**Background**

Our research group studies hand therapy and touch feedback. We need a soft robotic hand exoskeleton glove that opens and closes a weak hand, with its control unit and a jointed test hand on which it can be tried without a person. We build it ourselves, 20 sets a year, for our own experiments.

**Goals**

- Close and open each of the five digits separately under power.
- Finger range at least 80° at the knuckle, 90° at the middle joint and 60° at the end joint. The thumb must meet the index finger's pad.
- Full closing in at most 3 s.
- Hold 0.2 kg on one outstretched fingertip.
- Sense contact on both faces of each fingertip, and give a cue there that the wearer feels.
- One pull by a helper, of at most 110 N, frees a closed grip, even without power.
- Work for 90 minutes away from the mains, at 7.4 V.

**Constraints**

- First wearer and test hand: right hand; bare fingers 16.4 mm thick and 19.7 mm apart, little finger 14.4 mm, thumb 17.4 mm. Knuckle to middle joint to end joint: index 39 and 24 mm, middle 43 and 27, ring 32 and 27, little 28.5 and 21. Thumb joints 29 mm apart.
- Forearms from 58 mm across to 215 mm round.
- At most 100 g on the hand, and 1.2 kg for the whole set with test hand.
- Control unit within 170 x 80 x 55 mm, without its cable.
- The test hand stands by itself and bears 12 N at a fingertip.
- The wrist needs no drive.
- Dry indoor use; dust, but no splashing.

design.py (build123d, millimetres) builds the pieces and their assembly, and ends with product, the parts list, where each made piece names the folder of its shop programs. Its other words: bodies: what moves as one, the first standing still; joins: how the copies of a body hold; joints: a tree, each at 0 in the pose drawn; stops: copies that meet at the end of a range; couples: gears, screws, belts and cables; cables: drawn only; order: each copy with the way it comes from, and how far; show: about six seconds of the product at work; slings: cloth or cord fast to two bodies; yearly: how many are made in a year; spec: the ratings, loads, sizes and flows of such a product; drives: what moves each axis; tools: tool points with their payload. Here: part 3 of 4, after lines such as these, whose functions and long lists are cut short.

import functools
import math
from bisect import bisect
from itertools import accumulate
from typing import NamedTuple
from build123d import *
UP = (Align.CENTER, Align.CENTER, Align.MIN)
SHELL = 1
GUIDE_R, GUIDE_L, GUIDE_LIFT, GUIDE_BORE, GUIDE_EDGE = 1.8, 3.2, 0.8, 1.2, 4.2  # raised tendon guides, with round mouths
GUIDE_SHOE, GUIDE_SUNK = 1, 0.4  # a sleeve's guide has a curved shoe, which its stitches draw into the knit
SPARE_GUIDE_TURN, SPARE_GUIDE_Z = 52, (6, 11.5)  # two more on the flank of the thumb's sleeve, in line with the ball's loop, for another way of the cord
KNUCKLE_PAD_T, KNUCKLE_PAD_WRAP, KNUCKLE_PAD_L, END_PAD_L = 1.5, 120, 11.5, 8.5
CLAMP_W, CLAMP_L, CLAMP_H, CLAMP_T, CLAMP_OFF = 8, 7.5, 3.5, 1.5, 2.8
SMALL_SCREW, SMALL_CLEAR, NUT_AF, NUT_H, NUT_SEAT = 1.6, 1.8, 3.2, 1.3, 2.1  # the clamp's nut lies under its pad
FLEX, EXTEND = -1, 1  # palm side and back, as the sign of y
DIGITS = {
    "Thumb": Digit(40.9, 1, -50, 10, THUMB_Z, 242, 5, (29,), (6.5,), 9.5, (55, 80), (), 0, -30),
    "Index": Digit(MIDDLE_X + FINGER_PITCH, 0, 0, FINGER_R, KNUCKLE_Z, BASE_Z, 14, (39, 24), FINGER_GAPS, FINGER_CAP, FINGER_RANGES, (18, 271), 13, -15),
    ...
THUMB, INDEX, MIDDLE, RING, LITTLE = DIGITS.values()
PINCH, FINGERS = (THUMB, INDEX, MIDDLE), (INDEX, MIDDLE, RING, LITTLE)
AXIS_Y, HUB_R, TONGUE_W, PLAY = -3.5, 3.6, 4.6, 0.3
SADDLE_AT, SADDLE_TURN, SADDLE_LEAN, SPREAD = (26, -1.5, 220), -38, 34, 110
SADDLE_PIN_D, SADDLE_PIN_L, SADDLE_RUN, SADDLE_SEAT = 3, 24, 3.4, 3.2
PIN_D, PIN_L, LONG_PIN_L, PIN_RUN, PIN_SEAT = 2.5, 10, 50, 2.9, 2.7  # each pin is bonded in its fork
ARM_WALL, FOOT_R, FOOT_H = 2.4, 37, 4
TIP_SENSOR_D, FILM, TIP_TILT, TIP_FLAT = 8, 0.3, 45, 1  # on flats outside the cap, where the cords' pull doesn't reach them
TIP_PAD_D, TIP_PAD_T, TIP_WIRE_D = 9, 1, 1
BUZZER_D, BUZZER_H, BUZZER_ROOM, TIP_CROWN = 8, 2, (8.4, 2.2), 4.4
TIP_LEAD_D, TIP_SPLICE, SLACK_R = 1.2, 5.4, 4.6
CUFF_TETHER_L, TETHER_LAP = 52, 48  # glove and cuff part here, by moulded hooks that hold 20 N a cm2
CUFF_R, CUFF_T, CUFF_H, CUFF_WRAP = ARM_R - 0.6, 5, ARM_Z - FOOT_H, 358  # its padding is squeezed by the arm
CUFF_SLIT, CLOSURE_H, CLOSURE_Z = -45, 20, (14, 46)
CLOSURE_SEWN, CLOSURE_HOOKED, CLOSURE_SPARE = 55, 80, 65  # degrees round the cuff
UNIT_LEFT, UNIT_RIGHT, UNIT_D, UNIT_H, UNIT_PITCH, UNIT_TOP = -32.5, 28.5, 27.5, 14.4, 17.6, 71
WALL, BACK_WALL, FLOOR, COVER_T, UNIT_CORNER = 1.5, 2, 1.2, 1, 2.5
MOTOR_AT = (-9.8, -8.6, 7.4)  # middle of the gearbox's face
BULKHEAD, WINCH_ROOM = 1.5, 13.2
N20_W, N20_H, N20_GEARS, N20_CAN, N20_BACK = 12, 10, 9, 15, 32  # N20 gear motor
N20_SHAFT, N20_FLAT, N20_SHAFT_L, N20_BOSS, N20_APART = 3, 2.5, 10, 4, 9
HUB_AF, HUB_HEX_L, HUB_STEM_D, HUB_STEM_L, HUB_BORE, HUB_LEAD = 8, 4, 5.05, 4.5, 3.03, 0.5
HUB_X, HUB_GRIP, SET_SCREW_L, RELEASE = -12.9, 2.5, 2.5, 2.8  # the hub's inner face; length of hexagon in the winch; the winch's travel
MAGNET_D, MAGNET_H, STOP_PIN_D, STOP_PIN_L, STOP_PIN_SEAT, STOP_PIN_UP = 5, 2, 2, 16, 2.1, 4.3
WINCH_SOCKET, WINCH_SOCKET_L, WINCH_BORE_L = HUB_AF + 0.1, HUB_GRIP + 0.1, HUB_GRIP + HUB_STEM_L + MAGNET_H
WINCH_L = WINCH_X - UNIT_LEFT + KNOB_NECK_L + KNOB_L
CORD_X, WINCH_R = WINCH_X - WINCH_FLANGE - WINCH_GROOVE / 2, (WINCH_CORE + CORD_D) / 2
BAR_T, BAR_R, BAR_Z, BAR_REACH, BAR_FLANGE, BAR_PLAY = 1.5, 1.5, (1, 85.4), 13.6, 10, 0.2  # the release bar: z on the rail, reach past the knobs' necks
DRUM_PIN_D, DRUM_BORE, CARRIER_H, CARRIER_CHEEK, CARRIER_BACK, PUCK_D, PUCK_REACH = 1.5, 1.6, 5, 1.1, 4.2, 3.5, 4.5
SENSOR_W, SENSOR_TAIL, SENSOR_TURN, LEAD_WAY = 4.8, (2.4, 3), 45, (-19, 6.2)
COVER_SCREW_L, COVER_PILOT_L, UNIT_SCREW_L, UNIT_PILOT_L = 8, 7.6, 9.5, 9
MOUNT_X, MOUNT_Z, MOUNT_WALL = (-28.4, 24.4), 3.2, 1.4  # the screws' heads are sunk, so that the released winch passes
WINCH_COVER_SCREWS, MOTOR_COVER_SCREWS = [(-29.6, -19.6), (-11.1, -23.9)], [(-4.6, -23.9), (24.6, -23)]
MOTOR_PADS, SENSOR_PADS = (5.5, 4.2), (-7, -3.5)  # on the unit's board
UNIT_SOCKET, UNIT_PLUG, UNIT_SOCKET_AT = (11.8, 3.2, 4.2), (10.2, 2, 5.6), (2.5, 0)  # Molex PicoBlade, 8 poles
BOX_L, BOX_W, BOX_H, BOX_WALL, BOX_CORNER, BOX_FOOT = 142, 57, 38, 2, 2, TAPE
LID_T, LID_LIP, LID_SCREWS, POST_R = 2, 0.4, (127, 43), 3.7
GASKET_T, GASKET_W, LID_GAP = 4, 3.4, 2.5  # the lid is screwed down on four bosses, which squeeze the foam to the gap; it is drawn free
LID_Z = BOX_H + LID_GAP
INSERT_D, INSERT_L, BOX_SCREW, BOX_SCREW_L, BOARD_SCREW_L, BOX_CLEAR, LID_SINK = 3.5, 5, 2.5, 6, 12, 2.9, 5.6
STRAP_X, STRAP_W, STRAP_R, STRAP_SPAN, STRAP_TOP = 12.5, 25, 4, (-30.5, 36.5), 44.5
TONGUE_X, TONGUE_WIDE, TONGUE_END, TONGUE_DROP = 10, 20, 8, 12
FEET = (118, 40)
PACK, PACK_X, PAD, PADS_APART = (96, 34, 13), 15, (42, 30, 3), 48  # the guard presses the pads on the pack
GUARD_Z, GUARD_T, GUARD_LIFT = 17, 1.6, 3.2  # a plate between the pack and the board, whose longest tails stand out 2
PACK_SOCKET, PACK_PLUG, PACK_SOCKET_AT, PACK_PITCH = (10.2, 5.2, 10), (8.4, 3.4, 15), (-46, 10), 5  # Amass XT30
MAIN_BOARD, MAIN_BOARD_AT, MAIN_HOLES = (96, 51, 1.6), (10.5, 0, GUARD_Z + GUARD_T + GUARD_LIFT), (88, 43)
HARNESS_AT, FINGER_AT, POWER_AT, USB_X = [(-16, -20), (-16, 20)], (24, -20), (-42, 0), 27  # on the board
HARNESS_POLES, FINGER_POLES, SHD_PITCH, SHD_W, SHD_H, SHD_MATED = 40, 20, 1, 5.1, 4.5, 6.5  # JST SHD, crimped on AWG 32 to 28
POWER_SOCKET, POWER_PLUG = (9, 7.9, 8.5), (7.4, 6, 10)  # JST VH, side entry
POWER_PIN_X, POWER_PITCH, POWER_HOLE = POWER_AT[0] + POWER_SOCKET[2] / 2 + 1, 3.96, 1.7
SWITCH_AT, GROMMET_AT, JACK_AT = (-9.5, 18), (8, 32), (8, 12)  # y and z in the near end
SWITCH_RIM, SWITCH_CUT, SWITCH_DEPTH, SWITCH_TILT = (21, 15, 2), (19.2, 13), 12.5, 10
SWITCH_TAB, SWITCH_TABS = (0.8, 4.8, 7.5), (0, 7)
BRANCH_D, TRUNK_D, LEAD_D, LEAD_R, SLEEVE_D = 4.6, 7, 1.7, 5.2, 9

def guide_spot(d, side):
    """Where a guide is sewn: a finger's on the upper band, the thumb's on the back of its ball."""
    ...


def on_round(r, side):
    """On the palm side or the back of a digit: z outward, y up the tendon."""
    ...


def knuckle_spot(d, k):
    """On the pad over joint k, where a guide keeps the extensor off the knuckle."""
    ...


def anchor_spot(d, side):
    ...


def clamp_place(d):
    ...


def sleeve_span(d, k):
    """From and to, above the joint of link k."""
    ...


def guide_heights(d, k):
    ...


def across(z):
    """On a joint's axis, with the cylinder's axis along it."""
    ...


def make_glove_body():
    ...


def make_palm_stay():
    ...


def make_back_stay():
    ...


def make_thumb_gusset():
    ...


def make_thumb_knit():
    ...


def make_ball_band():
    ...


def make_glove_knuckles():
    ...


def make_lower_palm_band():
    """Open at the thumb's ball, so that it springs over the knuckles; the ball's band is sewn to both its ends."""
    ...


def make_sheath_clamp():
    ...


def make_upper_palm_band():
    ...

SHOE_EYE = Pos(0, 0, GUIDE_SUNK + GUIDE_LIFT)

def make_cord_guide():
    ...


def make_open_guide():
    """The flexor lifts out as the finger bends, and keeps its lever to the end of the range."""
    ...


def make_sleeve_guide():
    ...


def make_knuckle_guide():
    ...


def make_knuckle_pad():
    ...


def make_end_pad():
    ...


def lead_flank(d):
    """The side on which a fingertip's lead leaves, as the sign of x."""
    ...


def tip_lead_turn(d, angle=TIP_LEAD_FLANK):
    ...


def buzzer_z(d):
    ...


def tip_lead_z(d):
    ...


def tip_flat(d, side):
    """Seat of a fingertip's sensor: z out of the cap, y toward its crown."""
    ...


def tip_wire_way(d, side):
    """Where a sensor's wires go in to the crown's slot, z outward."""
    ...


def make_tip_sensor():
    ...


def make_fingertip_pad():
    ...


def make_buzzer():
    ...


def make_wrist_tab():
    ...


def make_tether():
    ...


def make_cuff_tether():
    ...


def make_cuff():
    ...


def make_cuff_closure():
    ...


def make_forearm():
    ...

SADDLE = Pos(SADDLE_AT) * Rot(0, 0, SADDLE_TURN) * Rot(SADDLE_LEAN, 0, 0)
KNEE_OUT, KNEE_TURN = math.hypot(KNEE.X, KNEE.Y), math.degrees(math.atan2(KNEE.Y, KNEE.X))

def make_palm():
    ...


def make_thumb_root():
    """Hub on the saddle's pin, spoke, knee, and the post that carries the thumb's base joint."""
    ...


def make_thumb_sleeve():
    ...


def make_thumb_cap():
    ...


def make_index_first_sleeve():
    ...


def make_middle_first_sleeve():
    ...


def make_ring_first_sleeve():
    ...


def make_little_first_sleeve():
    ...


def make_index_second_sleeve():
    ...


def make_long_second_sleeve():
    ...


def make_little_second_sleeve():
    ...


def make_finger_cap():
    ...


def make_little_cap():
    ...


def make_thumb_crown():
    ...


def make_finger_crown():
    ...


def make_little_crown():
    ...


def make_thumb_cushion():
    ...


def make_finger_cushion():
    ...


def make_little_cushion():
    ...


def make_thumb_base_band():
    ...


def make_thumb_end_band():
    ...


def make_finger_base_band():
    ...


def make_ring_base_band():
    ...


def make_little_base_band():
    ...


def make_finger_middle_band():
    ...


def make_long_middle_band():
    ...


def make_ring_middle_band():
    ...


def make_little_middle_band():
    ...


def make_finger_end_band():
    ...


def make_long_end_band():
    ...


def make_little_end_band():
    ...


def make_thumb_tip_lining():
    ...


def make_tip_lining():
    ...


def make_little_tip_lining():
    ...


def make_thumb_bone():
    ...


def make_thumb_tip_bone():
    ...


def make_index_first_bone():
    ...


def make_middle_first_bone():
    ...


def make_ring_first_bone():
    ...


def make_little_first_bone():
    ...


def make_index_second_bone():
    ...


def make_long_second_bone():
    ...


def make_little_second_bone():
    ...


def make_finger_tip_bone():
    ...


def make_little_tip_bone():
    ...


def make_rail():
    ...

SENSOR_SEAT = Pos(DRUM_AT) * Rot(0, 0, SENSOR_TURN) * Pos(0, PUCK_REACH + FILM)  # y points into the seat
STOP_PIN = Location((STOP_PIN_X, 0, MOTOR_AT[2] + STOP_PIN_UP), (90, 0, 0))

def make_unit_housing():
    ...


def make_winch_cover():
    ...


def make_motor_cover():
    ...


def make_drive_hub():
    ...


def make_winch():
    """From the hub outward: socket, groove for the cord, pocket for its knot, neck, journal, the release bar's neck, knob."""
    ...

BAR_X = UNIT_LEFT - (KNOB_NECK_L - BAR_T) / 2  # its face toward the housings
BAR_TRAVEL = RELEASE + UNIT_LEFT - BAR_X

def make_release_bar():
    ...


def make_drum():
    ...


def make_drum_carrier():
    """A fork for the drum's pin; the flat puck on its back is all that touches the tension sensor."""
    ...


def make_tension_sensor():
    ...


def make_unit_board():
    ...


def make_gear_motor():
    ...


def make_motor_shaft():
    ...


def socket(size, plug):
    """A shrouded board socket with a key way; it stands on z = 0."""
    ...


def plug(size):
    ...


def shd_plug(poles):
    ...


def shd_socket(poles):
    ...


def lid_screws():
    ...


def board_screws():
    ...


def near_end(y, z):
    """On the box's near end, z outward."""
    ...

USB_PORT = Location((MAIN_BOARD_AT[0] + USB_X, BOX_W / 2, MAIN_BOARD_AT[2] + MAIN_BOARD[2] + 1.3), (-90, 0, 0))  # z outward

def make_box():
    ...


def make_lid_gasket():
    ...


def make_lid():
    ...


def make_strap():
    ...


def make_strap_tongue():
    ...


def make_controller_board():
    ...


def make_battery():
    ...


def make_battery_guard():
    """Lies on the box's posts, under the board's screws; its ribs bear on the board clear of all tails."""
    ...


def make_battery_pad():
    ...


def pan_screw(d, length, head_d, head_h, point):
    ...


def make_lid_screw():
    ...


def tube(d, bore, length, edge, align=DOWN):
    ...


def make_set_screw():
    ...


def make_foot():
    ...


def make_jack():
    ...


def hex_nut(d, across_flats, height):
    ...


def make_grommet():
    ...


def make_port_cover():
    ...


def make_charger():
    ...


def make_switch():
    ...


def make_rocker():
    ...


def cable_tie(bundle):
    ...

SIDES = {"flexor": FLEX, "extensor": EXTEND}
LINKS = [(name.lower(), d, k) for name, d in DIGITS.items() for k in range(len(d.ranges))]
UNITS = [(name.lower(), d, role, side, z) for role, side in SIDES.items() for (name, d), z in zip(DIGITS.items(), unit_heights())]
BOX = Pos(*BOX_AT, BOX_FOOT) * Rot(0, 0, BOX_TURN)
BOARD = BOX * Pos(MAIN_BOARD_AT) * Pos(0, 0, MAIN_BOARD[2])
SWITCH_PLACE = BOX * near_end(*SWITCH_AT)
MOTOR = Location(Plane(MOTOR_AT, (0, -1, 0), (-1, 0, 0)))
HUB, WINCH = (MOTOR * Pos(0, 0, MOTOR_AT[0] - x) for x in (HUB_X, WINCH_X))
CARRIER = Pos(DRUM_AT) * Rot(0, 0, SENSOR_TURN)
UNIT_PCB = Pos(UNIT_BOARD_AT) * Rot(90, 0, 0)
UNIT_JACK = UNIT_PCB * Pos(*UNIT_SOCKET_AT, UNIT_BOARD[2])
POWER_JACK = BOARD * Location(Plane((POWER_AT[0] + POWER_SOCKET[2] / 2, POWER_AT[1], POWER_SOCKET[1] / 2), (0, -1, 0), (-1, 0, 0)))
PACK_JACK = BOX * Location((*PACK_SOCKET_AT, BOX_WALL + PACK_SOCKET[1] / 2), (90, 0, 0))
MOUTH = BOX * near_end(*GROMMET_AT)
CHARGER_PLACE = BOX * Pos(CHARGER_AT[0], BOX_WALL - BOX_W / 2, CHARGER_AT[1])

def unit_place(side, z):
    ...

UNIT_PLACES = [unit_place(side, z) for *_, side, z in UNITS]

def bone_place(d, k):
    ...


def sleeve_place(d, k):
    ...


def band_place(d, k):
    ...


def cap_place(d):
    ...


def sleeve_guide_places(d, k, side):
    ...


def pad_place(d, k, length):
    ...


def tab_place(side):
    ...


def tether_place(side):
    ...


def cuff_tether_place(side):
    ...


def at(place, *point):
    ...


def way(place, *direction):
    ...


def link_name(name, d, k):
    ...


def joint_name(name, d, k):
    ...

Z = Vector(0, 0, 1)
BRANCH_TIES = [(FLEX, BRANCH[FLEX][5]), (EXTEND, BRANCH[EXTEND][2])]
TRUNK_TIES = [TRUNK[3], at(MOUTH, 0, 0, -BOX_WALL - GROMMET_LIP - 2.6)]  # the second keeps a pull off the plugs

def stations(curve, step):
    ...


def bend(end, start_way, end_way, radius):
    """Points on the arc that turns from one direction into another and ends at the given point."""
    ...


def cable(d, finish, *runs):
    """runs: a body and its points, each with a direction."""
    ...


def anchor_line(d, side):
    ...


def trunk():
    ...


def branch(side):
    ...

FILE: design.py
def tip_wires(name, d):
    """In the crown's slot the lead's cores part: two to the vibration motor, and a twin to each force sensor."""
    place, body = cap_place(d), link_name(name, d, len(d.links))
    lead = place * tip_lead_turn(d)
    splice = at(lead, 0, TIP_SPLICE, tip_lead_z(d)), way(lead, 0, 1, 0)
    motor = [[(at(lead * Rot(0, 0, turn), 0, BUZZER_D / 2, tip_lead_z(d)), way(lead, 0, 1, 0)), splice] for turn in (-10, 10)]
    sensors = [[*[(at(hole, 0, 0, z), way(hole, 0, 0, -1)) for z in (0, -3)], splice] for side in SIDES.values() for hole in [place * tip_wire_way(d, side)]]
    return [cable(FILM, f"{colour} plastic", (body, points)) for colour, points in zip(("red", "blue", "white", "white"), motor + sensors)]


def unit_wires(unit):
    """Motor and encoder, and the tension sensor, to the unit's board."""
    motor_pads, sensor_pads = (at(unit * UNIT_PCB, *xy, 0) for xy in (MOTOR_PADS, SENSOR_PADS))
    encoder = at(unit * MOTOR, N20_W / 2, 0, -N20_GEARS - N20_CAN - 2.5) + Z * 3.5
    sensor = [(at(unit, x, *LEAD_WAY), way(unit, 1, 0, 0)) for x in (SENSOR_SEAT.position.X + 0.8, -1)] + [(sensor_pads, way(unit, 1, -1, 0))]
    motor = [(point, motor_pads - encoder) for point in (encoder, motor_pads)]
    return [cable(1.6, "black plastic", ("frame", motor)), cable(0.8, "red plastic", ("frame", sensor))]


def box_wires():
    """The pack's lead to its plug; from its socket through the stop switch to the power plug; the jack through the charger to the pack."""
    jack, ahead, aside = BOX * near_end(*JACK_AT), way(BOX, 1, 0, 0), way(BOX, 0, 1, 0)
    pins = (PACK_PITCH / 2, -PACK_PITCH / 2)
    pack = [(at(BOX, PACK_X - PACK[0] / 2, y, 7), -ahead) for y in (-13.5, -15.5)]
    pack_plug = [(at(PACK_JACK, x, 0, 1.2 + PACK_PLUG[2]), aside) for x in pins]
    cups = [bend(at(PACK_JACK, x, 5, -5), aside, Z, 5) + bend(at(PACK_JACK, x, 10, 0), Z, -aside, 5)[1:] for x in pins]
    power = [(at(POWER_JACK, x, 0, 1.2 + POWER_PLUG[2]), ahead) for x in (-POWER_PITCH / 2, POWER_PITCH / 2)]  # JST VH: plus on pin 1, minus on pin 2
    tabs = [at(SWITCH_PLACE, x, 0, -SWITCH_DEPTH - SWITCH_TAB[2]) for x in SWITCH_TABS]
    tags = [(at(jack, 0, y, -13), ahead) for y in (-2, 2)]
    red = [[pack[0], pack_plug[0]], [*cups[0], (at(BOX, -43, -2, 17), -aside), (tabs[0], -ahead)], [(tabs[1], ahead), (at(BOX, -44.5, -3.5, 29), aside), power[0]]]
    black = [[pack[1], pack_plug[1]], [*cups[1], (at(BOX, -48.5, 3, 17.5), Z - aside * 0.5), power[1]]]
    inlet, outlet = ([at(CHARGER_PLACE, x, 1.2, z) for z in (8, 11)] for x in (-6.5, 7))
    for ways, tag, pad, x in zip((red, black), tags, inlet, (-55, -53)):
        ways.append([tag, (at(BOX, x, 0, 12), -aside), (at(BOX, x, -14, 13), -aside), (pad, -aside)])
    red.append([(outlet[0], aside), (at(BOX, -43, -13, 15), aside), (tabs[0], -ahead)])
    black.append([(outlet[1], aside), (at(BOX, -45, -12, 22), aside + Z * 0.3), power[1]])
    return [cable(1.5, f"{colour} plastic", ("frame", points)) for colour, ways in (("red", red), ("black", black)) for points in ways]


def tie_place(curve, point):
    spot_on, ahead = min(stations(curve, 0.5), key=lambda s: (s[0] - Vector(point)).length)
    return Location(Plane(spot_on, Z - ahead * ahead.Z, ahead)) * Rot(90, 0, 0)


if __name__ == "__main__":
    cover_screw, unit_screw = (pan_screw(2.2, length, 4.2, 1.8, 1.8) for length in (COVER_SCREW_L, UNIT_SCREW_L))
    motor_screw, clamp_screw = (pan_screw(SMALL_SCREW, length, 3.2, 1.3, 0.2) for length in (3, 5))
    board_screw, clamp_nut = pan_screw(BOX_SCREW, BOARD_SCREW_L, 5, 2.1, 0.3), hex_nut(SMALL_SCREW, NUT_AF, NUT_H)
    pin, long_pin = (tube(PIN_D, 0, length, 0.25, UP) for length in (PIN_L, LONG_PIN_L))
    housing, winch_cover, motor_cover, motor, shaft = make_unit_housing(), make_winch_cover(), make_motor_cover(), make_gear_motor(), make_motor_shaft()
    winch, set_screw, drum, sensor, unit_board = make_winch(), make_set_screw(), make_drum(), make_tension_sensor(), make_unit_board()
    carrier, drum_pin, cuff_tether, closure = make_drum_carrier(), tube(DRUM_PIN_D, 0, CARRIER_H, 0.15, UP), make_cuff_tether(), make_cuff_closure()
    unit_socket, unit_plug, tip_sensor, buzzer = socket(UNIT_SOCKET, UNIT_PLUG), plug(UNIT_PLUG), make_tip_sensor(), make_buzzer()
    rail, tab, glove_tether, foot, insert = make_rail(), make_wrist_tab(), make_tether(), make_foot(), tube(INSERT_D, BOX_SCREW, INSERT_L, 0)
    fingers = INDEX, MIDDLE, RING
    cord_guide, open_guide, sleeve_guide, knuckle_guide, tip_pad = make_cord_guide(), make_open_guide(), make_sleeve_guide(), make_knuckle_guide(), make_fingertip_pad()
    hub, magnet, stop_pin = make_drive_hub(), tube(MAGNET_D, 0, MAGNET_H, 0.15, UP), tube(STOP_PIN_D, 0, STOP_PIN_L, 0.2, UP)
    flats = [cap_place(d) * tip_flat(d, side) for d in DIGITS.values() for side in SIDES.values()]
    sleeve_guides = [place for _, d, k in LINKS for side in SIDES.values() for place in sleeve_guide_places(d, k, side)]
    sleeve_guides += [sleeve_place(THUMB, 0) * Location((0, 0, z), (0, 0, SPARE_GUIDE_TURN)) * on_round(THUMB.r - GUIDE_SUNK, FLEX) for z in SPARE_GUIDE_Z]
    pins = [bone_place(d, k) * across(0) for _, d, k in LINKS if k or d in (THUMB, LITTLE)]
    assembly = Compound(children=[
        make_forearm(),  # Forearm-1
        make_palm(),  # Palm-1
        make_thumb_root(),  # Thumb root-1
        bone_place(THUMB, 0) * make_thumb_bone(),  # Thumb bone-1
        bone_place(THUMB, 1) * make_thumb_tip_bone(),  # Thumb tip bone-1
        bone_place(INDEX, 0) * make_index_first_bone(),  # Index first bone-1
        bone_place(MIDDLE, 0) * make_middle_first_bone(),  # Middle first bone-1
        bone_place(RING, 0) * make_ring_first_bone(),  # Ring first bone-1
        bone_place(LITTLE, 0) * make_little_first_bone(),  # Little first bone-1
        bone_place(INDEX, 1) * make_index_second_bone(),  # Index second bone-1
        *[bone_place(d, 1) * make_long_second_bone() for d in (MIDDLE, RING)],  # Long second bone
        bone_place(LITTLE, 1) * make_little_second_bone(),  # Little second bone-1
        *[bone_place(d, 2) * make_finger_tip_bone() for d in fingers],  # Finger tip bone
        bone_place(LITTLE, 2) * make_little_tip_bone(),  # Little tip bone-1
        *[place * Pos(0, 0, -PIN_L / 2) * pin for place in pins],  # Joint pin
        bone_place(MIDDLE, 0) * across(0) * Pos(0, 0, -LONG_PIN_L / 2) * long_pin,  # Knuckle pin-1
        SADDLE * Pos(0, 0, -SADDLE_PIN_L / 2) * tube(SADDLE_PIN_D, 0, SADDLE_PIN_L, 0.3, UP),  # Saddle pin-1
        make_glove_body(),  # Glove body-1
        make_palm_stay(),  # Palm stay-1
        make_back_stay(),  # Back stay-1
        make_thumb_gusset(),  # Thumb gusset-1
        make_thumb_knit(),  # Thumb knit-1
        make_ball_band(),  # Ball band-1
        make_glove_knuckles(),  # Glove knuckles-1
        make_lower_palm_band(),  # Lower palm band-1
        make_upper_palm_band(),  # Upper palm band-1
        *[guide_spot(d, EXTEND) * cord_guide for d in FINGERS],  # Cord guide
        *[pad_place(d, 1, KNUCKLE_PAD_L) * make_knuckle_pad() for d in DIGITS.values()],  # Knuckle pad
        *[pad_place(d, 2, END_PAD_L) * make_end_pad() for d in FINGERS],  # End pad

        *[place * knuckle_guide for place in [guide_spot(THUMB, EXTEND)] + [knuckle_spot(d, k) for _, d, k in LINKS if k]],  # Knuckle guide
        *[place * sleeve_guide for place in sleeve_guides],  # Sleeve guide
        *[guide_spot(d, FLEX) * open_guide for d in FINGERS],  # Open guide
        *[clamp_place(d) * make_sheath_clamp() for d in PINCH],  # Sheath clamp
        *[clamp_place(d) * Pos(0, 0, CLAMP_T) * clamp_screw for d in PINCH],  # Clamp screw
        *[clamp_place(d) * Location((0, 0, -NUT_SEAT - NUT_H), (0, 0, 30)) * clamp_nut for d in PINCH],  # Clamp nut
        band_place(THUMB, 0) * make_thumb_base_band(),  # Thumb base band-1
        band_place(THUMB, 1) * make_thumb_end_band(),  # Thumb end band-1
        *[band_place(d, 0) * make_finger_base_band() for d in (INDEX, MIDDLE)],  # Finger base band
        band_place(RING, 0) * make_ring_base_band(),  # Ring base band-1
        band_place(LITTLE, 0) * make_little_base_band(),  # Little base band-1
        band_place(INDEX, 1) * make_finger_middle_band(),  # Finger middle band-1
        band_place(MIDDLE, 1) * make_long_middle_band(),  # Long middle band-1
        band_place(RING, 1) * make_ring_middle_band(),  # Ring middle band-1
        band_place(LITTLE, 1) * make_little_middle_band(),  # Little middle band-1
        band_place(INDEX, 2) * make_finger_end_band(),  # Finger end band-1
        *[band_place(d, 2) * make_long_end_band() for d in (MIDDLE, RING)],  # Long end band
        band_place(LITTLE, 2) * make_little_end_band(),  # Little end band-1
        cap_place(THUMB) * make_thumb_tip_lining(),  # Thumb tip lining-1
        *[cap_place(d) * make_tip_lining() for d in fingers],  # Tip lining
        cap_place(LITTLE) * make_little_tip_lining(),  # Little tip lining-1
        sleeve_place(THUMB, 0) * make_thumb_sleeve(),  # Thumb sleeve-1
        sleeve_place(INDEX, 0) * make_index_first_sleeve(),  # Index first sleeve-1
        sleeve_place(MIDDLE, 0) * make_middle_first_sleeve(),  # Middle first sleeve-1
        sleeve_place(RING, 0) * make_ring_first_sleeve(),  # Ring first sleeve-1
        sleeve_place(LITTLE, 0) * make_little_first_sleeve(),  # Little first sleeve-1
        sleeve_place(INDEX, 1) * make_index_second_sleeve(),  # Index second sleeve-1
        *[sleeve_place(d, 1) * make_long_second_sleeve() for d in (MIDDLE, RING)],  # Long second sleeve
        sleeve_place(LITTLE, 1) * make_little_second_sleeve(),  # Little second sleeve-1
        cap_place(THUMB) * make_thumb_cap(),  # Thumb cap-1
        *[cap_place(d) * make_finger_cap() for d in fingers],  # Finger cap
        cap_place(LITTLE) * make_little_cap(),  # Little cap-1
        cap_place(THUMB) * make_thumb_crown(),  # Thumb crown-1
        *[cap_place(d) * make_finger_crown() for d in fingers],  # Finger crown
        cap_place(LITTLE) * make_little_crown(),  # Little crown-1
        cap_place(THUMB) * make_thumb_cushion(),  # Thumb cushion-1
        *[cap_place(d) * make_finger_cushion() for d in fingers],  # Finger cushion
        cap_place(LITTLE) * make_little_cushion(),  # Little cushion-1
        *[flat * tip_sensor for flat in flats],  # Fingertip sensor
        *[flat * Pos(0, 0, FILM) * tip_pad for flat in flats],  # Fingertip pad
        *[cap_place(d) * Pos(0, 0, buzzer_z(d)) * buzzer for d in DIGITS.values()],  # Vibration motor
        *[tab_place(side) * tab for side in SIDES.values()],  # Wrist tab
        *[tether_place(side) * Pos(0, CUFF_TETHER_L - TETHER_LAP) * glove_tether for side in SIDES.values()],  # Tether
        *[cuff_tether_place(side) * cuff_tether for side in SIDES.values()],  # Cuff tether
        Pos(0, 0, FOOT_H) * Rot(0, 0, CUFF_SLIT + (360 - CUFF_WRAP) / 2) * make_cuff(),  # Cuff-1
        *[Pos(0, 0, z) * Rot(0, 0, CUFF_SLIT - CLOSURE_SEWN) * closure for z in CLOSURE_Z],  # Cuff closure
        *[unit_place(side, 0) * rail for side in SIDES.values()],  # Rail
        *[u * housing for u in UNIT_PLACES],  # Unit housing
        *[u * MOTOR * motor for u in UNIT_PLACES],  # Gear motor
        *[u * MOTOR * shaft for u in UNIT_PLACES],  # Motor shaft
        *[u * MOTOR * Pos(x * N20_APART / 2, 0, BULKHEAD) * motor_screw for u in UNIT_PLACES for x in (-1, 1)],  # Motor screw
        *[u * HUB * hub for u in UNIT_PLACES],  # Drive hub
        *[u * HUB * Location((0, N20_FLAT - N20_SHAFT / 2 + SET_SCREW_L, HUB_HEX_L / 2), (-90, 0, 0)) * set_screw for u in UNIT_PLACES],  # Set screw
        *[u * WINCH * winch for u in UNIT_PLACES],  # Winch
        *[u * WINCH * Pos(0, 0, WINCH_BORE_L - MAGNET_H) * magnet for u in UNIT_PLACES],  # Winch magnet
        *[u * STOP_PIN * stop_pin for u in UNIT_PLACES],  # Stop pin
        unit_place(FLEX, 0) * make_release_bar(),  # Release bar-1
        *[u * CARRIER * drum for u in UNIT_PLACES],  # Drum
        *[u * CARRIER * carrier for u in UNIT_PLACES],  # Drum carrier
        *[u * CARRIER * Pos(0, 0, -CARRIER_H / 2) * drum_pin for u in UNIT_PLACES],  # Drum pin
        *[u * SENSOR_SEAT * sensor for u in UNIT_PLACES],  # Tension sensor
        *[u * UNIT_PCB * unit_board for u in UNIT_PLACES],  # Unit board
        *[u * UNIT_JACK * unit_socket for u in UNIT_PLACES],  # Unit socket
        *[u * UNIT_JACK * Pos(0, 0, 1.2) * unit_plug for u in UNIT_PLACES],  # Unit plug
        *[u * Pos(0, 0, UNIT_H) * winch_cover for u in UNIT_PLACES],  # Winch cover
        *[u * Pos(0, 0, UNIT_H) * motor_cover for u in UNIT_PLACES],  # Motor cover
        *[u * Pos(x, y, UNIT_H + COVER_T) * cover_screw for u in UNIT_PLACES for x, y in WINCH_COVER_SCREWS + MOTOR_COVER_SCREWS],  # Cover screw
        *[u * Location((x, -MOUNT_WALL, MOUNT_Z), (90, 0, 0)) * unit_screw for u in UNIT_PLACES for x in MOUNT_X],  # Unit screw
        *[tie_place(branch(side), point) * cable_tie(BRANCH_D) for side, point in BRANCH_TIES],  # Branch tie
        *[tie_place(trunk(), point) * cable_tie(TRUNK_D) for point in TRUNK_TIES],  # Trunk tie
        BOX * make_box(),  # Box-1
        *[BOX * place * foot for place in GridLocations(*FEET, 2, 2).locations],  # Foot
        *[BOX * Pos(x, y, z) * insert for spots, z in ((lid_screws(), LID_Z), (board_screws(), GUARD_Z)) for x, y in spots],  # Insert
        BOX * Pos(PACK_X, 0, BOX_WALL) * make_battery(),  # Battery-1
        *[BOX * Pos(PACK_X + x * PADS_APART / 2, 0, BOX_WALL + PACK[2]) * make_battery_pad() for x in (-1, 1)],  # Battery pad
        BOX * Pos(0, 0, GUARD_Z) * make_battery_guard(),  # Battery guard-1
        PACK_JACK * socket(PACK_SOCKET, PACK_PLUG),  # Battery socket-1
        PACK_JACK * Pos(0, 0, 1.2) * plug(PACK_PLUG),  # Battery plug-1
        BOX * Pos(MAIN_BOARD_AT) * make_controller_board(),  # Controller board-1
        *[BOX * Pos(x, y, MAIN_BOARD_AT[2] + MAIN_BOARD[2]) * board_screw for x, y in board_screws()],  # Board screw
        *[BOARD * Pos(xy) * shd_socket(HARNESS_POLES) for xy in HARNESS_AT],  # Harness socket
        *[BOARD * Pos(*xy, 1.2) * plug(shd_plug(HARNESS_POLES)) for xy in HARNESS_AT],  # Harness plug
        BOARD * Pos(FINGER_AT) * shd_socket(FINGER_POLES),  # Fingertip socket-1
        BOARD * Pos(*FINGER_AT, 1.2) * plug(shd_plug(FINGER_POLES)),  # Fingertip plug-1
        POWER_JACK * socket(POWER_SOCKET, POWER_PLUG),  # Power socket-1
        POWER_JACK * Pos(0, 0, 1.2) * plug(POWER_PLUG),  # Power plug-1
        SWITCH_PLACE * make_switch(),  # Stop switch-1
        SWITCH_PLACE * make_rocker(),  # Rocker-1
        MOUTH * make_grommet(),  # Grommet-1
        BOX * USB_PORT * make_port_cover(),  # Port cover-1
        CHARGER_PLACE * make_charger(),  # Charger-1
        BOX * near_end(*JACK_AT) * make_jack(),  # Charging jack-1
        BOX * near_end(*JACK_AT) * Location((0, 0, -BOX_WALL - 4), (0, 0, 90)) * hex_nut(8, 13, 4),  # Jack nut-1
        BOX * Pos(0, 0, LID_Z - (LID_GAP + GASKET_T) / 2) * make_lid_gasket(),  # Lid gasket-1
        BOX * Pos(0, 0, LID_Z) * make_lid(),  # Lid-1
        *[BOX * Pos(x, y, LID_Z + LID_T) * make_lid_screw() for x, y in lid_screws()],  # Lid screw
        BOX * Pos(STRAP_X, 0, 0) * make_strap(),  # Strap-1
        BOX * Pos(TONGUE_X, 0, 0) * make_strap_tongue(),  # Strap tongue-1
    ])


# ================================================================ the product
def made(name, material, finish, **more):
    return {name: {"folder": name.lower().replace(" ", "_"), "material": material, "finish": finish, **more}}


def bought(name, what, finish, material=None, grams=None, **more):
    return {name: {"bought": what, "finish": finish, **({"material": material, "grams": grams} if material else {}), **more}}


def numbers(piece, first, count):
    return [f"{piece}-{first + k}" for k in range(count)]


BLACK_KNIT, WHITE_KNIT, FUSED_KNIT, IVORY, BLUE_TAPE = "#1b1b21 fabric", "#e6e7e8 fabric", "#e6e7e8 plastic", "#e2e3da plastic", "#16245a fabric"
N20 = "micro metal gear motor N20, high power, 380:1, 6 V, 84 rpm, encoder"
TIE = "cable tie 2.5 x 100, nylon, 80 N"
SWITCH = "rectangular rocker switch 21 x 15, cut-out 19.2 x 13, 1-pole, 10 A"
# Flexors: 32 N of cord at the winch, 44 N at the bridge's limit of 0.62 A; sheath and drum pass on about 0.6 of it, 19 and 27 N
# Extensors: 24 N, and 29 N at their limit of 0.45 A; the tension sensors hold them to the force that the therapist sets
# In a held grip the controller falls back to 0.25 A after 10 s, and the gearing's friction holds: 0.25 W a motor
# There is no brake. With or without power, the release bar frees all flexors at once, and its own knob any one winch
# Pushed back in, a winch is zeroed again: zero is where both cords of the open hand come taut, and the controller lets no extensor wind past it
N20_RATED, N20_PEAK, N20_SPEED = {FLEX: 0.135, EXTEND: 0.1}, {FLEX: 0.187, EXTEND: 0.125}, 380
N20_THREADS = [{"male": False, "d": 1.6, "pitch": 0.35, "from": [x, 0, 0], "to": [x, 0, -1.5]} for x in (-N20_APART / 2, N20_APART / 2)]

# Bone, sleeve and joint band of each link, from the base outward
LINK_COPIES = {
    "thumb": [
        ("Thumb bone-1", "Thumb sleeve-1", "Thumb base band-1"),
        ("Thumb tip bone-1", "Thumb cap-1", "Thumb end band-1"),
    ],
    "index": [
        ("Index first bone-1", "Index first sleeve-1", "Finger base band-1"),
        ("Index second bone-1", "Index second sleeve-1", "Finger middle band-1"),
        ("Finger tip bone-1", "Finger cap-1", "Finger end band-1"),
    ],
    "middle": [
        ("Middle first bone-1", "Middle first sleeve-1", "Finger base band-2"),
        ("Long second bone-1", "Long second sleeve-1", "Long middle band-1"),
        ("Finger tip bone-2", "Finger cap-2", "Long end band-1"),
    ],
    "ring": [
        ("Ring first bone-1", "Ring first sleeve-1", "Ring base band-1"),
        ("Long second bone-2", "Long second sleeve-2", "Ring middle band-1"),
        ("Finger tip bone-3", "Finger cap-3", "Long end band-2"),
    ],
    "little": [
        ("Little first bone-1", "Little first sleeve-1", "Little base band-1"),
        ("Little second bone-1", "Little second sleeve-1", "Little middle band-1"),
        ("Little tip bone-1", "Little cap-1", "Little end band-1"),
    ],
}
# Lining, crown and cushion of each fingertip
TIP_COPIES = {
    "thumb": ("Thumb tip lining-1", "Thumb crown-1", "Thumb cushion-1"),
    **{name: (f"Tip lining-{n}", f"Finger crown-{n}", f"Finger cushion-{n}") for n, name in enumerate(("index", "middle", "ring"), 1)},
    "little": ("Little tip lining-1", "Little crown-1", "Little cushion-1"),
}

pieces = {
    **made("Forearm", "PLA", IVORY),
    **made("Palm", "PLA", IVORY),
    **made("Thumb root", "resin", IVORY),
    **made("Glove body", "fabric", BLACK_KNIT),
    **made("Palm stay", "fabric", BLACK_KNIT),
    **made("Back stay", "fabric", BLACK_KNIT),
    **made("Glove knuckles", "fabric", BLACK_KNIT),
    **made("Lower palm band", "resin", FUSED_KNIT, flexible=True),
    **made("Thumb gusset", "fabric", BLACK_KNIT),
    **made("Thumb knit", "fabric", BLACK_KNIT),
    **made("Ball band", "fabric", WHITE_KNIT),
    **made("Upper palm band", "fabric", WHITE_KNIT),
    **made("Cord guide", "resin", FUSED_KNIT),
    **made("Open guide", "resin", FUSED_KNIT),
    **made("Sleeve guide", "resin", FUSED_KNIT),
    **made("Knuckle guide", "resin", FUSED_KNIT),
    **made("Knuckle pad", "felt", BLACK_KNIT),
    **made("End pad", "felt", BLACK_KNIT),
    **made("Fingertip pad", "rubber", "#e6e7e8 rubber"),
    **made("Sheath clamp", "acetal (POM)", "white plastic"),
    **made("Wrist tab", "fabric", "#45434d fabric"),
    **made("Tether", "fabric", BLACK_KNIT),
    **made("Cuff tether", "fabric", BLACK_KNIT),
    **made("Cuff", "fabric", "#232f4e fabric"),
    **made("Cuff closure", "fabric", BLUE_TAPE),
    **made("Rail", "PETG", "#efeadb plastic"),
    **made("Unit housing", "ASA", "#efeadb plastic"),
    **made("Winch cover", "acrylic", "white plastic"),
    **made("Motor cover", "acrylic", "clear"),
    **made("Drive hub", "free-cutting steel 11SMnPb30", "blackened steel"),
    **made("Winch", "aluminium 6061-T6", "aluminium"),
    **made("Release bar", "aluminium 5052-H32", "aluminium"),
    **made("Drum", "acetal (POM)", "white plastic"),
    **made("Drum carrier", "resin", "white plastic"),
    **made("Unit board", "FR4", "green plastic"),
    **made("Box", "PETG", "#97a1bd plastic"),
    **made("Lid gasket", "foam", "black rubber"),
    **made("Lid", "aluminium 5052-H32", "#e3e6e3 paint"),
    **made("Strap", "fabric", BLUE_TAPE),
    **made("Strap tongue", "fabric", "#2b2a4c fabric"),
    **made("Battery pad", "foam", "black rubber"),
    **made("Battery guard", "PETG", "#97a1bd plastic"),
    **made("Controller board", "FR4", "green plastic"),
    **bought("Joint pin", f"ISO2338 {PIN_D}x{PIN_L}", "steel"),
    **bought("Knuckle pin", f"ground steel shaft {PIN_D} x {LONG_PIN_L}", "steel", "steel", 1.9),
    **bought("Saddle pin", f"ISO2338 {SADDLE_PIN_D}x{SADDLE_PIN_L}", "steel"),
    **bought("Drum pin", f"ISO2338 {DRUM_PIN_D}x{CARRIER_H}", "steel"),
    **bought("Stop pin", f"ISO2338 {STOP_PIN_D}x{STOP_PIN_L}", "steel"),
    **bought("Winch magnet", f"MAGNET {MAGNET_D}x{MAGNET_H}", "chrome"),
    **bought("Clamp screw", "ISO7045 M1.6x5", "blackened steel"),  # the squeezed sheath keeps it tight
    **bought("Clamp nut", "ISO4032 M1.6", "zinc steel"),
    **bought("Cover screw", f"TAPPING 2.2x{COVER_SCREW_L}", "zinc steel"),
    **bought("Unit screw", f"TAPPING 2.2x{UNIT_SCREW_L}", "zinc steel"),
    **bought("Motor screw", "ISO7045 M1.6x3", "zinc steel"),  # with threadlocker
    **bought("Set screw", f"ISO4026 M2x{SET_SCREW_L}", "blackened steel"),  # with threadlocker
    **bought("Lid screw", f"ISO10642 M{BOX_SCREW}x{BOX_SCREW_L}", "zinc steel"),
    **bought("Board screw", f"ISO7045 M{BOX_SCREW}x{BOARD_SCREW_L}", "zinc steel"),
    **bought("Insert", f"INSERT M2.5x{INSERT_L}", "brass"),
    **bought("Foot", f"FOOT 10x{BOX_FOOT}", "black rubber"),
    **bought("Charging jack", "JACK 5.5x2.1", "chrome"),
    **bought("Jack nut", "ISO4035 M8x1", "zinc steel"),
    **bought("Gear motor", N20, "brass", "steel", 10.5, threads=N20_THREADS),
    **bought("Motor shaft", N20, "steel", "steel", 1.5),
    **bought("Tension sensor", "force-sensing resistor film 5 mm, 100 N", "black plastic", "PET", 0.05),
    **bought("Fingertip sensor", "force-sensing resistor film 8 mm, 20 N", "black plastic", "PET", 0.05),
    **bought("Vibration motor", f"coin vibration motor {BUZZER_D} x {BUZZER_H}, 3 V 70 mA", "steel", "steel", 0.7),
    **bought("Unit socket", "Molex PicoBlade board socket, 8 poles, 1 A", "white plastic", "pa66", 0.2),
    **bought("Unit plug", "Molex PicoBlade plug, 8 poles, 1 A", "white plastic", "pa66", 0.1),
    **bought("Harness socket", "JST SHD board socket, 40 poles, 1 A", "white plastic", "pa66", 0.7),
    **bought("Harness plug", "JST SHD plug, 40 poles, 1 A", "white plastic", "pa66", 0.6),
    **bought("Fingertip socket", "JST SHD board socket, 20 poles, 1 A", "white plastic", "pa66", 0.4),
    **bought("Fingertip plug", "JST SHD plug, 20 poles, 1 A", "white plastic", "pa66", 0.3),
    **bought("Power socket", "JST VH board socket, 2 poles, 10 A", "white plastic", "pa66", 0.8),
    **bought("Power plug", "JST VH plug, 2 poles, 10 A", "white plastic", "pa66", 0.7),
    **bought("Battery", "lithium polymer pack 7.4 V 2200 mAh with protection board, balancer and thermistor", "#3a62b0 plastic", "lithium polymer", 95),
    **bought("Charger", "charger module for two lithium cells, 9 to 24 V in, 8.4 V 1 A out, with fuses and blocking diodes", "green plastic", "FR4", 2),
    **bought("Battery socket", "Amass XT30 socket, 2 poles, 15 A", "yellow plastic", "pa66", 1),
    **bought("Battery plug", "Amass XT30 plug, 2 poles, 15 A", "yellow plastic", "pa66", 1),
    **bought("Stop switch", SWITCH, "black plastic", "pa66", 3),
    **bought("Rocker", SWITCH, "red plastic", "pa66", 1),
    **bought("Grommet", "slit rubber slide-in grommet for a 12 mm notch, 7 mm cable, 2 mm panel", "black rubber", "rubber", 1.1, flexible=True),
    **bought("Port cover", "silicone dust cover for a 12 x 9 window, with pull tab and tether", "black rubber", "silicone", 0.65, flexible=True),
    **bought("Branch tie", TIE, "#e0244a plastic", "pa66", 0.3, flexible=True),
    **bought("Trunk tie", TIE, "#e0244a plastic", "pa66", 0.3, flexible=True),
}
bodies, joins, joints, couples, slings, drives, tools = {"frame": ["Forearm-1"]}, [], [], [], [], [], []
stops, hand_steps, finger_steps, unit_steps = [], [], [], []


def put(copies, direction, travel, **more):
    return {"put": [copies] if isinstance(copies, str) else copies, "from": [round(v, 4) for v in direction], "travel": travel, **more}


def flexor_span(d, k, angle, spread=0):
    """The flexor's length from guide to guide across joint k, or to its sheath."""
    behind = sleeve_place(d, k - 1) * Pos(0, -d.r - GUIDE_LIFT, guide_heights(d, k - 1)[-1] + GUIDE_L / 2) if k else anchor_line(d, FLEX) * Pos(0, CLAMP_L / 2)
    bent = swung(spread) * bone_place(d, k) * Pos(0, AXIS_Y) * Rot(angle, 0, 0)
    return (at(bent, 0, -d.r - GUIDE_LIFT - AXIS_Y, sleeve_span(d, k)[0] + guide_heights(d, k)[0] - GUIDE_L / 2) - behind.position).length


def swung(spread):
    return SADDLE * Rot(0, 0, -spread) * SADDLE.inverse()


def stroke(d, side):
    """Cord that the winch takes in as the digit closes fully; the extensor's is paid out, and negative."""
    spread = SPREAD * (d is THUMB)
    if side == FLEX:
        return sum(flexor_span(d, k, 0) - flexor_span(d, k, angle, spread * (k == 0)) for k, angle in enumerate(d.ranges))
    guide, socket_end = Location(guide_spot(d, side)), anchor_line(d, side).position
    saddle = ((swung(spread) * guide).position - socket_end).length - (guide.position - socket_end).length
    over_pad = KNUCKLE_PAD_T - SHELL + SHOE_EYE.position.Z
    return -saddle - sum(2 * (d.r + over_pad * bool(k) - AXIS_Y) * math.sin(math.radians(angle / 2)) for k, angle in enumerate(d.ranges))


def winch_range(d, side):
    return round(math.degrees(stroke(d, side) / WINCH_R))


# The joints are the wearer's own, here the display hand's hinges
# The thumb's flexor has the longer lever on the saddle, its extensor the longer one on the other two joints. So the flexor swings the thumb
# into opposition while the extensor holds it straight, and curls it as far as the extensor is paid out; here in fixed ratios
bodies["thumb root"] = ["Thumb root-1", "Thumb knit-1", "Ball band-1", "Knuckle guide-1"]
joints.append({"name": "thumb spread", "type": "hinge", "on": "frame", "moves": "thumb root", "at": SADDLE_AT, "axis": way(SADDLE, 0, 0, -1), "range": [0, SPREAD]})
couples.append({"follows": "thumb spread", "drive": "thumb flexor", "ratio": SPREAD / winch_range(THUMB, FLEX), "cable": True})
slings += [[copy, "frame", "thumb root"] for copy in ("Glove body-1", "Thumb gusset-1", "Thumb knit-1", "Ball band-1")]

pin_numbers, knuckle_guides = iter(numbers("Joint pin", 1, len(LINKS))), iter(numbers("Knuckle guide", 2, len(LINKS)))
threaded = 2 * sum(len(guide_heights(d, k)) for _, d, k in LINKS)
guide_numbers, spare_guides = iter(numbers("Sleeve guide", 1, threaded)), numbers("Sleeve guide", threaded + 1, len(SPARE_GUIDE_Z))
for n, (name, d) in enumerate((name.lower(), d) for name, d in DIGITS.items()):
    bones, sleeves, bands = zip(*LINK_COPIES[name])
    lining, crown_copy, cushion_copy = TIP_COPIES[name]
    knits = [*bands, lining]
    forks = ["Thumb root-1" if d is THUMB else "Palm-1", *bones]
    leader, leading_side = ("thumb extensor", EXTEND) if d is THUMB else (f"{name} flexor", FLEX)
    bone_steps = [{"put": [forks[0] if d is THUMB else bones[0]]}]
    knit_steps, sleeve_steps = [{"put": [knits[0]]}, *[put(copy, Z, 5) for copy in knits[1:]]], []
    joins.append([knits[0], "Thumb knit-1" if d is THUMB else "Glove body-1" if d is LITTLE else "Glove knuckles-1", "sew"])
    for k, angle in enumerate(d.ranges):
        body, parent, joint, place = link_name(name, d, k), link_name(name, d, k - 1), joint_name(name, d, k), bone_place(d, k)
        pieces |= made(bones[k].rpartition("-")[0], "resin", IVORY) | made(bands[k].rpartition("-")[0], "fabric", BLACK_KNIT)
        pieces |= made(sleeves[k].rpartition("-")[0], "fabric", WHITE_KNIT)
        guides = {90 + 90 * side: [next(guide_numbers) for _ in guide_heights(d, k)] for side in SIDES.values()}  # by their angle from the palm side
        if d is THUMB and not k:
            guides[SPARE_GUIDE_TURN] = spare_guides
        guide_steps = [put(copies, way(place * Rot(0, 0, turn), 0, -1, 0), 5) for turn, copies in guides.items()]
        bodies[body] = [bones[k], sleeves[k], *sum(guides.values(), [])]
        bodies[parent].append(bands[k])
        joins += [[knits[k], knits[k + 1], "sew"], [knits[k + 1], sleeves[k], "sew"]]
        joins += [[copy, sleeves[k], "sew"] for copies in guides.values() for copy in copies]
        joins.append([knits[k + 1], bones[k], "press"])  # the stretched knit grips the finger, and pulls off by hand
        slings.append([bands[k], parent, body])
        joints.append({"name": joint, "type": "hinge", "on": parent, "moves": body, "at": at(place, 0, AXIS_Y, 0), "axis": way(place, 1, 0, 0), "range": [0, angle]})
        couples.append({"follows": joint, "drive": leader, "ratio": angle / winch_range(d, leading_side), "cable": True})
        if k:
            pad_copy, guide_copy = f"Knuckle pad-{n + 1}" if k == 1 else f"End pad-{n}", next(knuckle_guides)
            bodies[parent] += [pad_copy, guide_copy]
            joins += [[pad_copy, bands[k], "sew"], [guide_copy, pad_copy, "sew"]]
            sleeve_steps += [put(copy, way(place, 0, 1, 0), 10) for copy in (pad_copy, guide_copy)]
        if k < len(d.links):
            sleeve_steps += [put(sleeves[k], Z, 80), *guide_steps]
        if k or d is THUMB:
            bone_steps.append(put(bones[k], Z, 25))
        else:
            hand_steps += [{"group": f"{name} bones", "steps": bone_steps}, put(f"@{name} bones", Z, 25)]
        if k or d in (THUMB, LITTLE):
            pin_copy = next(pin_numbers)
            bodies[parent].append(pin_copy)
            joins.append([pin_copy, forks[k], "glue"])
            (bone_steps if k or d is THUMB else hand_steps).append(put(pin_copy, way(place, -1 if d is LITTLE else 1, 0, 0), 16))
    if d is THUMB:
        thumb_steps = bone_steps
    films, pads, buzzer_copy = numbers("Fingertip sensor", 2 * n + 1, 2), numbers("Fingertip pad", 2 * n + 1, 2), f"Vibration motor-{n + 1}"
    for copy, material, finish in zip(TIP_COPIES[name], ("fabric", "resin", "felt"), (BLACK_KNIT, FUSED_KNIT, WHITE_KNIT)):
        pieces |= made(copy.rpartition("-")[0], material, finish)
    bodies[body] += [*TIP_COPIES[name], *films, *pads, buzzer_copy]
    joins += [[copy, sleeves[-1], "glue"] for copy in (*films, crown_copy)] + [[pad, film, "glue"] for pad, film in zip(pads, films)]
    joins += [[copy, crown_copy, "glue"] for copy in (buzzer_copy, cushion_copy)]
    crown_steps = [{"put": [crown_copy]}, put(buzzer_copy, way(place, lead_flank(d), 0, 0), 15), put(cushion_copy, -Z, 10)]
    cap_steps = [{"put": [sleeves[-1]]}, *guide_steps, {"group": f"{name} crown", "steps": crown_steps}, put(f"@{name} crown", -Z, 25), put(films, Z, 10), put(pads, Z, 10)]
    finger_steps += [  # sewn while the finger is empty, so that the needle passes
        {"group": f"{name} cap", "steps": cap_steps},
        {"group": f"{name} of the glove", "steps": [*knit_steps, *sleeve_steps, put(f"@{name} cap", Z, 15)]},
        put(f"@{name} of the glove", Z, 100),
    ]
    tools.append({"on": pads[0], "at": at(cap_place(d) * tip_flat(d, FLEX), 0, 0, FILM + TIP_PAD_T), "payload_kg": 0.2})

for n, (name, d, role, side, z) in enumerate(UNITS, 1):
    unit, joint, body = unit_place(side, z), f"{name} {role}", f"{name} {role} winch"
    housing_copy, board_copy, left, out = f"Unit housing-{n}", f"Unit board-{n}", way(unit, -1, 0, 0), way(unit, 0, -1, 0)
    hub_copy, winch_copy, magnet_copy, release = f"Drive hub-{n}", f"Winch-{n}", f"Winch magnet-{n}", f"{joint} release"
    bodies[body], bodies[f"{joint} knob"] = [f"Motor shaft-{n}", hub_copy, f"Set screw-{n}"], [winch_copy, magnet_copy]
    joins.append([magnet_copy, winch_copy, "glue"])
    joins += [[f"Tension sensor-{n}", housing_copy, "glue"], [f"Drum pin-{n}", f"Drum carrier-{n}", "glue"], [f"Unit socket-{n}", board_copy, "solder"]]
    joins.append([f"Unit plug-{n}", f"Unit socket-{n}", "press"])  # a friction lock that comes apart by hand
    joints.append({"name": joint, "type": "hinge", "on": "frame", "moves": body, "at": at(unit, *MOTOR_AT), "axis": left, "range": sorted([0, winch_range(d, side)])})
    if d is THUMB and side == EXTEND:  # the thumb curls once it has left the index finger's side
        joints[-1]["after"] = {"thumb flexor": winch_range(THUMB, FLEX) * 2 // 3}
    joints.append({"name": release, "type": "slide", "on": body, "moves": f"{joint} knob", "at": at(unit * WINCH, 0, 0, 0), "axis": left, "range": [0, RELEASE], "holds_by": [magnet_copy, hub_copy]})
    stops += [{"joint": release, "at": 0, "between": [magnet_copy, hub_copy]}, {"joint": release, "at": RELEASE, "between": [winch_copy, f"Stop pin-{n}"]}]
    if side == FLEX:  # the bar pushes the knob before it; the knob can also be pulled alone
        couples.append({"follows": release, "drive": "release", "ratio": RELEASE / BAR_TRAVEL, "between": [winch_copy, "Release bar-1"]})
    drives.append({"joint": joint, "by": [f"Gear motor-{n}", f"Motor shaft-{n}"], "rated": N20_RATED[side], "peak": N20_PEAK[side], "speed": N20_SPEED, "brake": False})
    if d is not THUMB and side == EXTEND:
        couples.append({"follows": joint, "drive": joint_name(name, d, len(d.links)), "ratio": winch_range(d, EXTEND) / d.ranges[-1], "cable": True})
    unit_steps += [
        {"group": f"board {n}", "steps": [{"put": [board_copy]}, put(f"Unit socket-{n}", out, 10)]},
        {"group": f"drum {n}", "steps": [{"put": [f"Drum carrier-{n}"]}, put(f"Drum-{n}", way(unit * CARRIER, 0, -1, 0), 8), put(f"Drum pin-{n}", Z, 6)]},
        {"group": f"winch {n}", "steps": [{"put": [winch_copy]}, put(magnet_copy, -left, 12)]},
        {"group": f"unit {n}", "steps": [
            {"put": [housing_copy]},
            {"put": [f"Gear motor-{n}", f"Motor shaft-{n}"], "path": [left * -4.3, Z * 15]},
            {"put": numbers("Motor screw", 2 * n - 1, 2), "path": [left * 3.2, Z * 12]},
            put(hub_copy, left, WINCH_L),
            put(f"Set screw-{n}", Z, 10),
            put(f"@winch {n}", left, WINCH_L),
            put(f"Stop pin-{n}", -out, STOP_PIN_L + 2),
            put(f"Tension sensor-{n}", Z, 15),
            put(f"@drum {n}", Z, 8),
            put(f"@board {n}", Z, 15),
            put(f"Winch cover-{n}", Z, 5),  # the cord is threaded and knotted first; cords and leads have no steps
            put(f"Motor cover-{n}", Z, 5),
            put(numbers("Cover screw", 4 * n - 3, 4), Z, 10),
        ]},
        put(f"@unit {n}", out, 35),
        put(numbers("Unit screw", 2 * n - 1, 2), out, 35),
        put(f"Unit plug-{n}", out, 10),
    ]

NEAR, STAYS = way(BOX, -1, 0, 0), ("Palm stay-1", "Back stay-1")
bodies["release bar"] = ["Release bar-1"]
joints.append({
    "name": "release", "type": "slide", "on": "frame", "moves": "release bar", "range": [0, BAR_TRAVEL],
    "at": at(unit_place(FLEX, 0), BAR_X, MOTOR_AT[1], sum(BAR_Z) / 2), "axis": (-1, 0, 0),
})
bodies["rocker"] = ["Rocker-1"]
joints.append({
    "name": "stop switch", "type": "hinge", "on": "frame", "moves": "rocker", "range": [0, 2 * SWITCH_TILT],
    "at": at(SWITCH_PLACE, 0, 0, SWITCH_RIM[2] / 2), "axis": way(SWITCH_PLACE, 0, 1, 0), "holds_by": ["Stop switch-1", "Rocker-1"],
})

joins += [
    *[[copy, "Palm-1", "glue"] for copy in ("Forearm-1", "Knuckle pin-1", "Saddle pin-1")],
    *[[copy, "Glove body-1", "sew"] for copy in ("Glove knuckles-1", "Thumb gusset-1", "Thumb knit-1", "Tether-1", "Tether-2", *STAYS)],
    ["Thumb base band-1", "Thumb root-1", "press"],  # by its stretch
    ["Thumb knit-1", "Thumb gusset-1", "sew"], ["Ball band-1", "Thumb knit-1", "sew"], ["Knuckle guide-1", "Ball band-1", "sew"],
    *[[copy, "Glove body-1", "sew"] for copy in numbers("Wrist tab", 1, 2)],
    *[[piece, copy, "sew"] for k, copy in enumerate(STAYS, 1) for piece in (f"Tether-{k}", "Lower palm band-1")],
    ["Lower palm band-1", "Glove body-1", "glue"], ["Ball band-1", "Lower palm band-1", "sew"],
    *[["Upper palm band-1", copy, "sew"] for copy in ("Glove knuckles-1", "Glove body-1")],  # along both edges on the palm side; on the back only along the wrist edge, so that the knit under it stretches too
    *[[copy, "Upper palm band-1", "sew"] for copy in (*numbers("Cord guide", 1, 4), *numbers("Open guide", 1, 4))],
    *[[copy, "Cuff-1", "sew"] for copy in (*numbers("Cuff tether", 1, 2), *numbers("Rail", 1, 2))],
    *[[copy, "Cuff-1", "sew"] for copy in numbers("Cuff closure", 1, 2)],  # over 30 before the slit; beyond it they hold by hook and loop
    *[[copy, "Box-1", "glue"] for copy in (*numbers("Foot", 1, 4), "Battery socket-1", "Charger-1", "Strap-1")],
    *[[copy, "Battery-1", "glue"] for copy in numbers("Battery pad", 1, 2)], ["Lid gasket-1", "Lid-1", "glue"],
    *[[copy, "Box-1", "press"] for copy in numbers("Insert", 1, 8)],  # knurled, and melted in
    *[[f"{kind} socket-{k}", "Controller board-1", "solder"] for kind, k in (("Harness", 1), ("Harness", 2), ("Fingertip", 1), ("Power", 1))],
    *[[f"{kind} plug-{k}", f"{kind} socket-{k}", "press"] for kind, k in (("Harness", 1), ("Harness", 2), ("Fingertip", 1), ("Power", 1))],  # latched
    ["Battery plug-1", "Battery socket-1", "press"],  # by its sprung contacts
    ["Stop switch-1", "Box-1", "snap"], ["Port cover-1", "Box-1", "press"],
    ["Strap tongue-1", "Strap-1", "sew"],
]
order = [
    {"put": ["Palm-1"]},
    *hand_steps,
    put("Knuckle pin-1", (1, 0, 0), 60),
    {"group": "thumb bones", "steps": thumb_steps},
    put("@thumb bones", way(SADDLE * Rot(0, 0, KNEE_TURN - 30), 1, 0, 0), 25),
    put("Saddle pin-1", way(SADDLE, 0, 0, -1), 35),
    {"group": "cuff", "steps": [
        {"put": ["Cuff-1"]},
        {"put": numbers("Cuff closure", 1, 2), "in_place": "wound"},
        *[put(f"{piece}-{k}", (0, side, 0), 20) for k, side in enumerate(SIDES.values(), 1) for piece in ("Cuff tether", "Rail")],
    ]},
    {"group": "lower band", "steps": [{"put": ["Lower palm band-1"]}, *[put(f"Clamp nut-{k}", -anchor_spot(d, FLEX).z_dir, 6) for k, d in enumerate(PINCH, 1)]]},
    {"group": "upper band", "steps": [{"put": ["Upper palm band-1"]}, put(numbers("Cord guide", 1, 4), (0, EXTEND, 0), 5), put(numbers("Open guide", 1, 4), (0, FLEX, 0), 5)]},
    {"group": "glove", "steps": [
        {"put": ["Glove body-1"]},
        *[{"put": [copy], "path": [(6.5, -17 * side, 0), Z * -100]} for copy, side in zip(STAYS, SIDES.values())],  # through the wrist
        *[put(copy, (1, 0, 0), 25) for copy in ("Thumb gusset-1", "Thumb knit-1")],
        {"put": ["Ball band-1"], "along": "Thumb knit-1"},
        put("Knuckle guide-1", guide_spot(THUMB, EXTEND).z_dir, 5),
        {"put": ["@lower band"], "along": "Glove body-1"},
        put("Glove knuckles-1", Z, 30),
        put("@upper band", Z, 30),
        *finger_steps,
        *[put(f"{piece}-{k}", anchor_spot(d, FLEX).z_dir, 10) for k, d in enumerate(PINCH, 1) for piece in ("Sheath clamp", "Clamp screw")],
        *[put(f"{piece}-{k}", (0, side, 0), 20) for k, side in enumerate(SIDES.values(), 1) for piece in ("Tether", "Wrist tab")],
    ]},
    put("Forearm-1", -Z, 15),
    {"put": ["@glove"], "along": "Palm-1"},  # pulled on over the fingers, as on a wearer
    {"put": ["@cuff"], "along": "Forearm-1"},  # opened at its slit and wrapped round the arm, as on a wearer
    put("Release bar-1", (0, FLEX, 0), 20),  # it lies on the rail's ledge, and each flexor's knob then drops into its slot
    *unit_steps,
    {"group": "controller", "steps": [{"put": ["Controller board-1"]}, put([*numbers("Harness socket", 1, 2), "Fingertip socket-1", "Power socket-1"], Z, 12)]},
    {"group": "lid", "steps": [{"put": ["Lid-1"]}, put("Lid gasket-1", -Z, 5)]},
    {"group": "box", "steps": [
        {"put": ["Box-1"]},
        put(numbers("Insert", 1, 8), Z, 30),
        put(numbers("Foot", 1, 4), -Z, 5),
        put(["Stop switch-1", "Rocker-1"], NEAR, 25),
        put("Charging jack-1", NEAR, 16),
        {"put": ["Jack nut-1"], "path": [NEAR * -11.3, Z * 30]},
        put("Battery socket-1", Z, 40),
        put("Charger-1", Z, 40),
        put("Battery-1", Z, 40),
        put(numbers("Battery pad", 1, 2), Z, 30),
        {"put": ["Battery plug-1"], "path": [way(BOX, 0, -1, 0) * PACK_SOCKET[2], Z * 40]},
        put("Battery guard-1", Z, 30),
        put("@controller", Z, 25),
        put(numbers("Board screw", 1, 4), Z, 25),
        put([*numbers("Harness plug", 1, 2), "Fingertip plug-1"], Z, 20),
        {"put": ["Power plug-1"], "path": [NEAR * 8, Z * 20]},
        put("Grommet-1", Z, 15),
        {"put": ["Trunk tie-2"], "in_place": "tied"},
        put("Port cover-1", way(BOX, 0, 1, 0), 5),
        put("@lid", Z, 6),
        put(numbers("Lid screw", 1, 4), Z, 15),
        {"put": ["Strap-1"], "in_place": "wound"},
        put("Strap tongue-1", way(BOX, 0, -1, 1).normalized(), 20),
    ]},
    put("@box", Z, 50),
    {"put": [*numbers("Branch tie", 1, 2), "Trunk tie-1"], "in_place": "tied"},
]


def closing(opposed=0, curled=0, **shares):
    thumb = {"thumb flexor": round(opposed * winch_range(THUMB, FLEX)), "thumb extensor": round(curled * winch_range(THUMB, EXTEND))}
    return thumb | {f"{name.lower()} flexor": round(shares.get(name.lower(), 0) * winch_range(d, FLEX)) for name, d in DIGITS.items() if d is not THUMB}
